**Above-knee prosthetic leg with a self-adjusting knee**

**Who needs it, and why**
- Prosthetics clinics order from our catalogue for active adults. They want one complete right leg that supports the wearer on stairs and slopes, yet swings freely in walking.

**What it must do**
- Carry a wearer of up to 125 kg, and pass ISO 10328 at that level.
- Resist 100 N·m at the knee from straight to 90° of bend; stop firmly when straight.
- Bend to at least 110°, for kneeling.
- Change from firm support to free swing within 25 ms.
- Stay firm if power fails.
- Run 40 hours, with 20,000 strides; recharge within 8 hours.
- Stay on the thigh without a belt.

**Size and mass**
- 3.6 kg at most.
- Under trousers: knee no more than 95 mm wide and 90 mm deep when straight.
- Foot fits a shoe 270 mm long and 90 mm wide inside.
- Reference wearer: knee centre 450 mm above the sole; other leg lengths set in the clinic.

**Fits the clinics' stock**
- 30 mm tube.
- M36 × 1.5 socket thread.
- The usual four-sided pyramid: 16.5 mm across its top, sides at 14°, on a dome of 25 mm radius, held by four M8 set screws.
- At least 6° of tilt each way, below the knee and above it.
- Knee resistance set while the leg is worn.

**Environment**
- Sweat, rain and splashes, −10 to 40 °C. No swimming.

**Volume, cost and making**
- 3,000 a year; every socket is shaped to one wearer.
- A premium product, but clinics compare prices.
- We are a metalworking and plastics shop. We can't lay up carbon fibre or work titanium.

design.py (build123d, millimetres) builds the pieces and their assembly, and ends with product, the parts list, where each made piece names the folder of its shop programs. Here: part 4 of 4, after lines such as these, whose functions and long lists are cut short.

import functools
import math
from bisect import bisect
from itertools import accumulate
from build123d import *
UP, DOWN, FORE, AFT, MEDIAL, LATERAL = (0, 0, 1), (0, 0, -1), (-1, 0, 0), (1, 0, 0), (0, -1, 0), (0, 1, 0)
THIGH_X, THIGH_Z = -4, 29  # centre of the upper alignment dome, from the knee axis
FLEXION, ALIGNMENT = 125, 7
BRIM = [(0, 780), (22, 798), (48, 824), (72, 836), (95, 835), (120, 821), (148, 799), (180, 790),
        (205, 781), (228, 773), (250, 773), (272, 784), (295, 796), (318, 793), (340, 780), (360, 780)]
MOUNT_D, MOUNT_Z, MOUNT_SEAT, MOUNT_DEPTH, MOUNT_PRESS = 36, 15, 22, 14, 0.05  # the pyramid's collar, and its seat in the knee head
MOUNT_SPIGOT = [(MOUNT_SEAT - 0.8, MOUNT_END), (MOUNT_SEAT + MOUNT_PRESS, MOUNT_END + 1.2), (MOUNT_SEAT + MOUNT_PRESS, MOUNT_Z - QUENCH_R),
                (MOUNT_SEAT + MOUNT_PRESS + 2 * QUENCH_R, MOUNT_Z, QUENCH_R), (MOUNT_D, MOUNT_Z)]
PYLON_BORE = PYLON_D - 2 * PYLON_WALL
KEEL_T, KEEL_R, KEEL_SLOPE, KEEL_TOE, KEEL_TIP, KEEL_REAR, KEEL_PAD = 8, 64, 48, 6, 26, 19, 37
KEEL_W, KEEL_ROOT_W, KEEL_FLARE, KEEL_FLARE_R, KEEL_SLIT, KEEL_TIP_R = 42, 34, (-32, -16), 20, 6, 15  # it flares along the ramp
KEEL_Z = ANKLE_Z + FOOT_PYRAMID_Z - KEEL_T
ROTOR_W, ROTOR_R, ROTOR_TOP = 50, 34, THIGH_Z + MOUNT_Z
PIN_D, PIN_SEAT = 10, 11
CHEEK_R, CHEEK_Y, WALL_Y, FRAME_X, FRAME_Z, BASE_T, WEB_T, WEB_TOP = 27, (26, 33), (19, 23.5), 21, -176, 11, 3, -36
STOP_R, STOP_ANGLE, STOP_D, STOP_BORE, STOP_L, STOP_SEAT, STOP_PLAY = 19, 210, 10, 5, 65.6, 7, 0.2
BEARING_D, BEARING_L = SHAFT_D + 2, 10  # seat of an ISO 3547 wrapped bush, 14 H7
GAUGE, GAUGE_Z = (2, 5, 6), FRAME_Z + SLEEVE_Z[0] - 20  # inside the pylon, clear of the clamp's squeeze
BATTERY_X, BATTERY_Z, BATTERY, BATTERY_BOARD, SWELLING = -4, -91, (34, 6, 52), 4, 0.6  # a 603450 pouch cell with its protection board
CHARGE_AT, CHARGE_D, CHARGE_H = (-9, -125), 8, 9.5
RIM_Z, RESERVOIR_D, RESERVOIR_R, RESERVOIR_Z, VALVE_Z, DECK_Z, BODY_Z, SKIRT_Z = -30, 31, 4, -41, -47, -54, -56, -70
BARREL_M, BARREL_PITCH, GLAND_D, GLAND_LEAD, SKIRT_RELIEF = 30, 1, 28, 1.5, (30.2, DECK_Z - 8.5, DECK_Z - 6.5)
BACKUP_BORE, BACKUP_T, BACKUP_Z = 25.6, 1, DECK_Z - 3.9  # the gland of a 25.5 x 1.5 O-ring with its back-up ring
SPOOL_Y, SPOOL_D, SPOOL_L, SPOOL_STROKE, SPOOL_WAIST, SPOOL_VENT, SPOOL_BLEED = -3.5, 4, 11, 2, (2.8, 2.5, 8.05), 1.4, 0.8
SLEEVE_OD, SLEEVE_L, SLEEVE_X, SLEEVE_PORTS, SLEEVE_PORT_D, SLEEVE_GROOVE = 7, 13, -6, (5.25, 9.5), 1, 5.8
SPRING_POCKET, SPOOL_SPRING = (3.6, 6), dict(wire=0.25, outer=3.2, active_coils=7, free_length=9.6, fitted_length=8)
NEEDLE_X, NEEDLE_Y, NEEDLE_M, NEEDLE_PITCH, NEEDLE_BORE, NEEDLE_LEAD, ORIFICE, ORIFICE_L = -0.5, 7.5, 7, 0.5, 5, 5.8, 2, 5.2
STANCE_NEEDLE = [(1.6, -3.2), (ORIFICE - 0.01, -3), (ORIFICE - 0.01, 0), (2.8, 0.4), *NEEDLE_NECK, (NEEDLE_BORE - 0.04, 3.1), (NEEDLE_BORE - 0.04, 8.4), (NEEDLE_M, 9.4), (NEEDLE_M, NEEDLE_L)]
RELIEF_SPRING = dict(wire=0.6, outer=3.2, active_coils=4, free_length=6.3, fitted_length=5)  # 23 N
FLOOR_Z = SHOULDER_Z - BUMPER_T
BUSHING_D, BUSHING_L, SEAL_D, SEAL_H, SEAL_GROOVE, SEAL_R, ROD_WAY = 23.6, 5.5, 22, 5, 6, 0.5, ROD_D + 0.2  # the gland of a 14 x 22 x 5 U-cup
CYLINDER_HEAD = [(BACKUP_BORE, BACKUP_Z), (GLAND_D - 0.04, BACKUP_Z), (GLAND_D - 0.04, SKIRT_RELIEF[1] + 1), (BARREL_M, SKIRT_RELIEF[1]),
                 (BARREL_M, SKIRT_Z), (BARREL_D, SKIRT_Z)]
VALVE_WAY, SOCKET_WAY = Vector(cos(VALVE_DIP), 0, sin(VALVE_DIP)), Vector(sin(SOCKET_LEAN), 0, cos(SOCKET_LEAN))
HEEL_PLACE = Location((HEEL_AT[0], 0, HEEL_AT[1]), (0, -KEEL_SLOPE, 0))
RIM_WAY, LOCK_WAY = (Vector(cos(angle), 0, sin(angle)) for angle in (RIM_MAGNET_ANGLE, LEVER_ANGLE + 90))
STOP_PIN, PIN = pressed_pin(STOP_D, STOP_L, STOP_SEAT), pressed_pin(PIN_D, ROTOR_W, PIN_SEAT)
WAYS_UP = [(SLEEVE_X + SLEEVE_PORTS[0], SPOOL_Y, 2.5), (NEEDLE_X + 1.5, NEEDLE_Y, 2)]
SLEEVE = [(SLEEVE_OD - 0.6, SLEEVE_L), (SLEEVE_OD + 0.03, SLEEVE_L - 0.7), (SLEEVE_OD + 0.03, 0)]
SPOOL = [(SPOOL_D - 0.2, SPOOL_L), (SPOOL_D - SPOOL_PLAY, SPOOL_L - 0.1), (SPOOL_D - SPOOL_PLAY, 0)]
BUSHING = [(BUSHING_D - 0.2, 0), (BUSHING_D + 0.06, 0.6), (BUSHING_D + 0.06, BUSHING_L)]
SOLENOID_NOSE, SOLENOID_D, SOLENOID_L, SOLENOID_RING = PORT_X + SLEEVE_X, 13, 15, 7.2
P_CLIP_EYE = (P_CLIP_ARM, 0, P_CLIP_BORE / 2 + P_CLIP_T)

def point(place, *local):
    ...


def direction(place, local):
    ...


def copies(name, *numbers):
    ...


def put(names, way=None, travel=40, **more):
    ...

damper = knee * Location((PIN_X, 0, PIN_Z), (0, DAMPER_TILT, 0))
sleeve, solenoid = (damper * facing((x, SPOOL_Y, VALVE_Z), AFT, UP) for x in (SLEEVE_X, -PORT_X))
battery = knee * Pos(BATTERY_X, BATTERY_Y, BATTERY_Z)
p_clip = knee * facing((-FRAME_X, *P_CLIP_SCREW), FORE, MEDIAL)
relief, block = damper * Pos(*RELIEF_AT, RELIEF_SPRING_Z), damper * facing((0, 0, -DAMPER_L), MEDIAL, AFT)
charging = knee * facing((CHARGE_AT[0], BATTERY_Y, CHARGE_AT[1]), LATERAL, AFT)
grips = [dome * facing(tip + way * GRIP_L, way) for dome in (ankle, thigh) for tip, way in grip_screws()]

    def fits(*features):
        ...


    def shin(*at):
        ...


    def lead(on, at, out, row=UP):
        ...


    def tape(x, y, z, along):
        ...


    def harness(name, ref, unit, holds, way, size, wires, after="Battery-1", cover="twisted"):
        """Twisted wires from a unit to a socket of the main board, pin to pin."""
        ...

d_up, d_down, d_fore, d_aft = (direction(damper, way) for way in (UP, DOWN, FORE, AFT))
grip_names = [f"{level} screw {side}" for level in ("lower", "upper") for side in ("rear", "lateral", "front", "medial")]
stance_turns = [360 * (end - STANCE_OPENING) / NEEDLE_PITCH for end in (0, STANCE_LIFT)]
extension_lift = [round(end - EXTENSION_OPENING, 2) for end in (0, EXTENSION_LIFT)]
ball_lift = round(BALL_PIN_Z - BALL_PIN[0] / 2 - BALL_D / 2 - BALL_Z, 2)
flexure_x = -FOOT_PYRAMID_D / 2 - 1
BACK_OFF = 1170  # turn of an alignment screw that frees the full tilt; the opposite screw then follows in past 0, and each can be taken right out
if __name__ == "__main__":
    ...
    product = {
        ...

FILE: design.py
        "stops": [{"joint": "knee", "at": 0, "between": ["Extension bumper-1", "Rod bushing-1"]},  # under load the bumper gives 1.5 degrees more, up to the stop pin
                  {"joint": "knee", "at": FLEXION, "between": ["Stop pin-1", "Knee head-1"]},
                  {"joint": "stance needle", "at": stance_turns[0], "between": ["Stance needle-1", "Valve body-1"]},
                  {"joint": "stance needle", "at": stance_turns[1], "between": ["Stance needle-1", "Needle stop pin-1"]},
                  {"joint": "extension needle", "at": extension_lift[0], "between": ["Extension needle-1", "Piston rod-1"]},
                  {"joint": "check ball", "at": 0, "between": ["Check ball-1", "Piston rod-1"]},
                  {"joint": "check ball", "at": ball_lift, "between": ["Check ball-1", "Ball stop pin-1"]},
                  {"joint": "solenoid", "at": 0, "between": ["Solenoid plunger-1", "Solenoid-1"]},
                  {"joint": "solenoid", "at": SPOOL_STROKE, "between": ["Solenoid plunger-1", "Solenoid-1"]}],
        # There is no ankle hinge: the keel bends ahead of the pyramid as the wearer rolls from heel to toe.
        "limbs": [{"name": "foot flexure", "of": "Keel-1", "box": [[KEEL_REAR - flexure_x, -KEEL_W, -KEEL_Z], [220, KEEL_W, 2 * KEEL_T]], "at": [flexure_x, 0, KEEL_Z + KEEL_T / 2],
                   "axis": LATERAL, "range": [-5, 8], "with": ["Heel spring-1", "Heel insert-1", "Foot shell-1", *copies("Heel bolt", 1, 2), *copies("Heel nut, thread lock", 1, 2)]}],
        "followers": [{"joint": "spool", "between": ["Spool-1", "Solenoid plunger-1"], "toward": -1},
                      {"joint": "extension needle", "between": ["Extension needle-1", "Extension adjuster, thread lock-1"], "toward": 1}],
        "springs": [{"copy": "Spool spring-1", "from": ["spool", point(sleeve, 0, 0, SPOOL_L)], "to": ["damper body", point(sleeve, 0, 0, SPOOL_L + SPOOL_SPRING["fitted_length"])]},
                    {"copy": "Relief spring-1", "from": ["relief ball", point(relief, 0, 0, 0)], "to": ["damper body", point(relief, 0, 0, RELIEF_SPRING["fitted_length"])]}],
        # The wearer's thigh moves the knee; the controller moves only the bypass spool.
        "drives": [{"joint": "solenoid", "by": ["Solenoid-1", "Solenoid plunger-1"], "rated": 0.8, "peak": 3, "speed": 200}],
        # Rails: battery 3.7 V, 0.6 A at most, fused on the main board; 3.3 V, 22 mA, or 40 with the radio on, from the board's regulator.
        # Solenoid 0.54 A: low-side switch, J2. Strain gauges: bridge amplifiers, J3 and J4. Encoder: timer input, J5. Without current the spool shuts and the knee stays stiff.
        # Charging: 5 V, 0.27 A from the magnetic socket, J6, in five hours. The solenoid pulls in for 15 ms and then holds on 0.34 A, chopped: 82 mA s a stride.
        # A leg at rest sleeps on 4 mA, with bridges and encoder switched off. 40 hours, with 14 awake and 20 000 strides, take 0.87 of the 1.2 Ah.
        "harnesses": [
            harness("Valve", "J2", lead("Solenoid-1", point(solenoid, -SOLENOID_D / 2, 0, 4 - SOLENOID_L), d_down, LATERAL), [{"by": "Cable clip-1", "at": point(p_clip, *P_CLIP_EYE), "along": UP}],
                    [85, shin(-13, -3.5, -72), shin(-17, 4, -83), "hold 1", 31, shin(-23, 14, -59), shin(-26, 23, -55.5)], "AWG28 flex", [("VBAT", "red", 0.54), ("COIL", "black", 0.54)]),
            harness("Battery", "BT1", lead("Battery-1", point(battery, 1 - BATTERY[0] / 2, 2, (BATTERY_BOARD - BATTERY[2]) / 2), FORE), [],
                    [33, shin(-25, 26, -113), shin(-28, 25, -102)], "AWG28 flex", [("VIN", "red", 0.6), ("GND", "black", 0.6), ("NTC", "yellow", 0.001)]),
            harness("Charging", "J6", lead("Charging socket-1", point(charging, -CHARGE_D / 2, 0, 1.5), FORE), [],
                    [34, shin(-22, 25.5, -124), shin(-27, 24, -115)], "AWG28 flex", [("CHARGE_IN", "red", 0.27), ("GND", "black", 0.27)]),
            harness("Encoder", "J5", {"board": "Encoder board-1", "ref": "J1"}, [tape(-FRAME_X - 0.8, 29.5, -25, DOWN)],
                    [32, shin(-19, 34.6, -11), shin(-24.5, 34, -14), shin(-24.5, 30, -18), "hold 1", 24, shin(-28, 26, -34)], "AWG32 PTFE",
                    [("+3V3>SENSORS", "red", 0.02), ("ANGLE_IN", "white", 0.001), ("GND", "black", 0.02)]),
            # The gauges' leads rise through the pylon, pass in front of the end block and leave by the web's lower window. The rear one has a five-way plug.
            *(harness(f"{name} load", ref, lead(f"Strain gauge-{n}", shin(s * (PYLON_BORE - GAUGE[0]) / 2, 0, GAUGE_Z + GAUGE[2] / 2), UP, LATERAL),
                      [tape(WEB_T - FRAME_X + 1.3, y, -151, UP), tape(-FRAME_X - 1.3, y - 10, -118, UP)],
                      [84, shin(4 * s - 4, -8, -190), shin(-9, y / 2, -168), "hold 1", 40, shin(-20, y, -139), shin(-23, y - 5, -129), "hold 2", last, shin(-25, -24, z - 5)], "AWG32 PTFE",
                      [("SENSORS", "red", 0.004), (f"{name.upper()}_N", "white", 0.001), (f"{name.upper()}_P", "green", 0.001), ("GND", "black", 0.004)], "@knee", "sleeve")
              for name, ref, n, s, y, z, last in (("Front", "J4", 1, -1, -7.5, -99, 29), ("Rear", "J3", 2, 1, -10.5, -86, 45))),
        ],
        "order": [
            {"group": "rod", "steps": [
                put("Piston rod-1"), put("Extension needle-1", d_down, 80), put("Stem O-ring-1", d_down, 15), put("Check ball-1", d_up, 20), put("Ball stop pin-1", d_aft, 15),
                {"group": "bumper", "steps": [put("Bumper carrier-1"), put("Extension bumper-1", d_down, 10)]}, put("@bumper", d_up, 25),
                put("Swing shim-1", d_up, 20),
                {"group": "piston", "steps": [put("Piston-1"), put("Piston ring-1", d_up, 10)]}, put("@piston", d_up, 20),
                *(put(name, d_up, 20) for name in ("Valve shim-1", "Backing shim-1", "Clamp shim-1", "Piston nut, thread lock-1"))]},
            {"group": "valves", "steps": [
                put("Valve body-1"), put("Reed valve-1", d_down, 25), put(copies("Reed screw, thread lock", 1, 2), d_down, 25),
                *(put(name, d_up) for name in ("Relief ball-1", "Relief spring-1", "Relief screw-1")),
                *(put(name, d_fore) for name in ("Spool sleeve-1", "Spool spring-1", "Spool-1")),
                {"group": "solenoid", "steps": [put(["Solenoid-1", "Solenoid plunger-1"]), put("Solenoid O-ring-1", d_aft, 10)]}, put("@solenoid", d_fore, 25),
                {"group": "stance needle", "steps": [put("Stance needle-1"), put("Needle O-ring-1", d_fore, 15)]}, put("@stance needle", d_aft, 25),
                put("Needle stop pin-1", LATERAL, 25)]},
            {"group": "damper", "steps": [
                put("Cylinder-1"), put("Rod seal-1", d_up, 80), put("Rod bushing-1", d_up, 80), put("Wiper ring-1", d_down, 15), put("@rod", d_up, 140),
                {"group": "end block", "steps": [put("End block-1"), put("Block bush-1", MEDIAL, 15), put("Block bush-2", LATERAL, 15), put("Rod washer-1", d_up, 15)]},
                put("@end block", d_down, 20), put("Extension adjuster, thread lock-1", d_aft, 15),  # a key in the stem holds the rod
                put("Back-up ring-1", d_up, 10), put("Cylinder O-ring-1", d_up, 10), put("@valves", d_up, 25), put("Bladder-1", d_up, 20),  # oil is filled and bled before the bladder, air is charged last
                {"group": "cap", "steps": [put("Top cap-1"), put("Eye bush-1", MEDIAL, 25), put("Eye spacer-1", MEDIAL, 15), put("Eye spacer-2", LATERAL, 15), put("Air charging valve-1", d_aft, 15)]},
                put("@cap", d_up, 15), put(copies("Cap screw, thread lock", 1, 2, 3, 4), d_up, 50)]},
            {"group": "head", "steps": [put("Knee head-1"), put("Upper mount-1", UP, 20), put(copies("Mount screw, thread lock", 1, 2), DOWN, 70),
                                        put("Extension magnet-1", RIM_WAY, 10), put("@damper", AFT, 70), put("Damper pin-1", MEDIAL, 60)]},
            {"group": "knee", "steps": [
                put("Frame-1"), put("@head", path=[[0, 0, 8], [70, 0, 0]]), put("Stop pin-1", MEDIAL, 80),
                {"group": "shaft", "steps": [put("Knee shaft-1"), put("Encoder magnet-1", LATERAL, 10)]}, put("@shaft", MEDIAL, 80), put("Shaft set screw, thread lock-1", LOCK_WAY),
                *(step for n, way in ((1, MEDIAL), (2, LATERAL)) for step in (
                    {"group": f"bearing {n}", "steps": [put(f"Pivot retainer-{n}"), put(f"Knee bush-{n}", -Vector(way), 15)]},
                    put(f"Thrust washer-{n}", way, 20), put(f"@bearing {n}", way, 20), put(f"Lower pivot pin-{n}", way, 25),
                    *(put(copies(name, 2 * n - 1, 2 * n), way, 20) for name in ("Retainer screw, thread lock", "Pivot pin screw, thread lock")))),
                {"group": "clamp", "steps": [put("Lower mount-1"), put("Pinch bolt, thread lock-1", LATERAL)]}, put("@clamp", DOWN), put(copies("Base screw, thread lock", 1, 2, 3, 4), DOWN),
                put("Cable clip-1", FORE, 20), put("Clip screw, thread lock-1", FORE, 20),
                put(copies("Board post", 1, 2, 3, 4), FORE, 20), put("Main board-1", FORE, 20), put(copies("Board screw, thread lock", 1, 2, 3, 4), FORE, 20),
                put("Encoder board-1", LATERAL, 15), put(copies("Encoder screw, thread lock", 1, 2), LATERAL, 15),
                put("Battery tray-1", LATERAL, 20), put(copies("Tray screw, thread lock", 1, 2), LATERAL, 20), put("Charging socket-1", LATERAL, 20), put("Battery-1", LATERAL, 25)]},
            {"group": "socket", "steps": [
                put("Socket-1"), {"group": "anchor", "steps": [put("Socket anchor-1"), put("Upper receiver-1", DOWN, 30), put("Pinch bolt, thread lock-2", MEDIAL)]},
                put("@anchor", DOWN, 20), put("Socket plate-1", UP, 320), put(copies("Anchor screw, thread lock", 1, 2, 3, 4), UP, 320),
                put("Inner socket-1", SOCKET_WAY, 320), {"group": "keeper", "steps": [put("Socket keeper-1"), put("Suction O-ring-2", DOWN, 15)]}, put("@keeper", UP, 320),
                {"group": "suction valve", "steps": [put("Suction valve-1"), put("Suction O-ring-1", VALVE_WAY, 10)]},
                put("@suction valve", -VALVE_WAY, 25), put("Liner-1", SOCKET_WAY, 320)]},
            put("Keel-1"), put("Foot pyramid-1", UP, 20), put(copies("Foot bolt, thread lock", 1, 2), DOWN, 30),
            {"group": "heel", "steps": [put("Heel spring-1"), put("Heel insert-1", UP)]}, put("@heel", DOWN, 70),
            put(copies("Heel bolt", 1, 2), direction(HEEL_PLACE, UP), 30), put(copies("Heel nut, thread lock", 1, 2), direction(HEEL_PLACE, DOWN), 15),
            put("Foot shell-1", (-0.7, 0, -0.7), 260),  # it goes on toe first and is stretched over the heel with a shoehorn
            {"group": "pylon", "steps": [put("Pylon-1"), put(copies("Strain gauge", 1, 2), UP, 70), put("Lower receiver-1", DOWN, 60)]}, put("@pylon", UP),
            *(put(f"Alignment screw, thread lock-{k + 1}", direction(grips[k], UP), 14) for k in range(4)),
            put("@knee", UP, 50),
            put("Medial cover-1", MEDIAL, 50), put(copies("Cover screw, thread lock", 1, 2), MEDIAL, 25), put("Lateral cover-1", LATERAL, 50), put(copies("Cover screw, thread lock", 3, 4), LATERAL, 25),
            put("Pivot disc-1", MEDIAL, 20), put("Pivot disc-2", LATERAL, 20),
            put("@socket", UP), *(put(f"Alignment screw, thread lock-{k + 1}", direction(grips[k], UP), 14) for k in range(4, 8)),
        ],
        "show": [
            {"move": {"knee": 15, "lower alignment.tilt": 0}, "seconds": 0.5},  # stance: the knee yields with the bypass shut
            {"move": {"knee": 0, "foot flexure": 5}, "seconds": 0.5},
            {"move": {"solenoid": SPOOL_STROKE}, "seconds": 0.1}, {"move": {"knee": 60, "foot flexure": 0}, "seconds": 0.6},  # swing: the bypass is open
            {"move": {"solenoid": 0, "knee": 0}, "seconds": 0.6},
            {"move": {"knee": FLEXION}, "seconds": 1.5}, {"move": {"knee": 0}, "seconds": 1.3},  # crouching and rising
            {"move": dict.fromkeys(grip_names, BACK_OFF), "seconds": 0.3},  # the prosthetist aligns the leg
            *({"move": {f"{level} alignment.{way}": sign * angle for level, sign in (("lower", 1), ("upper", -1)) for way in ("tilt", "lean")}, "seconds": 0.5} for angle in (4, 0)),
            {"move": dict.fromkeys(grip_names, 0), "seconds": 0.3},
        ],
        "tolerances": {
            "Pivot retainer": fits(((BEARING_D / 2, 0, 0), "H7")),
            "Upper mount": fits(((MOUNT_SPIGOT[1][0] / 2, 0, MOUNT_Z / 2), "js6")),
            "Knee head": fits(((THIGH_X + MOUNT_SEAT / 2, 0, ROTOR_TOP - MOUNT_DEPTH / 2), "H7")),
            "Damper pin": fits(((PIN[-2][0] / 2, 0, (PIN_SEAT - ROTOR_W) / 2), "js5")),
            "Stop pin": fits(((STOP_PIN[-2][0] / 2, 0, (STOP_SEAT - STOP_L) / 2), "js5")),
            "Stance needle": fits(((STANCE_NEEDLE[1][0] / 2, 0, -1.5), "js6"), ((STANCE_NEEDLE[-3][0] / 2, 0, 7), "js7")),
            "Valve body": fits(((SLEEVE_X + 2, SPOOL_Y, VALVE_Z + SLEEVE_OD / 2), "H7"), ((NEEDLE_X - 1, NEEDLE_Y, VALVE_Z + ORIFICE / 2), "H7"),
                               ((NEEDLE_X + 5, NEEDLE_Y, VALVE_Z + NEEDLE_BORE / 2), "H7"), ((GLAND_D / 2, 0, DECK_Z - 2), "H7")),
            "Spool sleeve": fits(((SLEEVE[-1][0] / 2, 0, 2), "js5"), ((SPOOL_D / 2, 0, 2), "H5")),
            "Spool": fits(((SPOOL[-1][0] / 2, 0, SLEEVE_PORTS[1]), "js5")),
            "Cylinder": fits(((BUSHING_D / 2, 0, FLOOR_Z - BUSHING_L / 2), "H7"), ((CYLINDER_HEAD[1][0] / 2, 0, BACKUP_Z - 1), "js7")),
            "Rod bushing": fits(((BUSHING[-1][0] / 2, 0, BUSHING_L / 2), "js7")),
        },
        "carries": [{"on": ["Socket-1"], "newtons": 1226}],
        "tools": [{"on": "Socket-1", "at": [25, 0, BRIM[0][1]], "payload_kg": 125}],  # the payload is the wearer
        "stands": False,  # it is worn
        "spec": {"grams": 3200, "volts": 3.7, "run_hours": 40,
                 "loads": [{"joint": "knee", "newton_metres": 100}, {"in": "Cylinder-1", "bar": 400}],
                 "flows": [{"of": "oil", "bar": 400, "in": point(damper, 0, 0, SKIRT_Z), "out": point(damper, *WAYS_UP[0][:2], RESERVOIR_Z - 0.8),
                            "open": {"solenoid": SPOOL_STROKE}, "shut": {"solenoid": 0, "stance needle": stance_turns[0]}}]},
    }
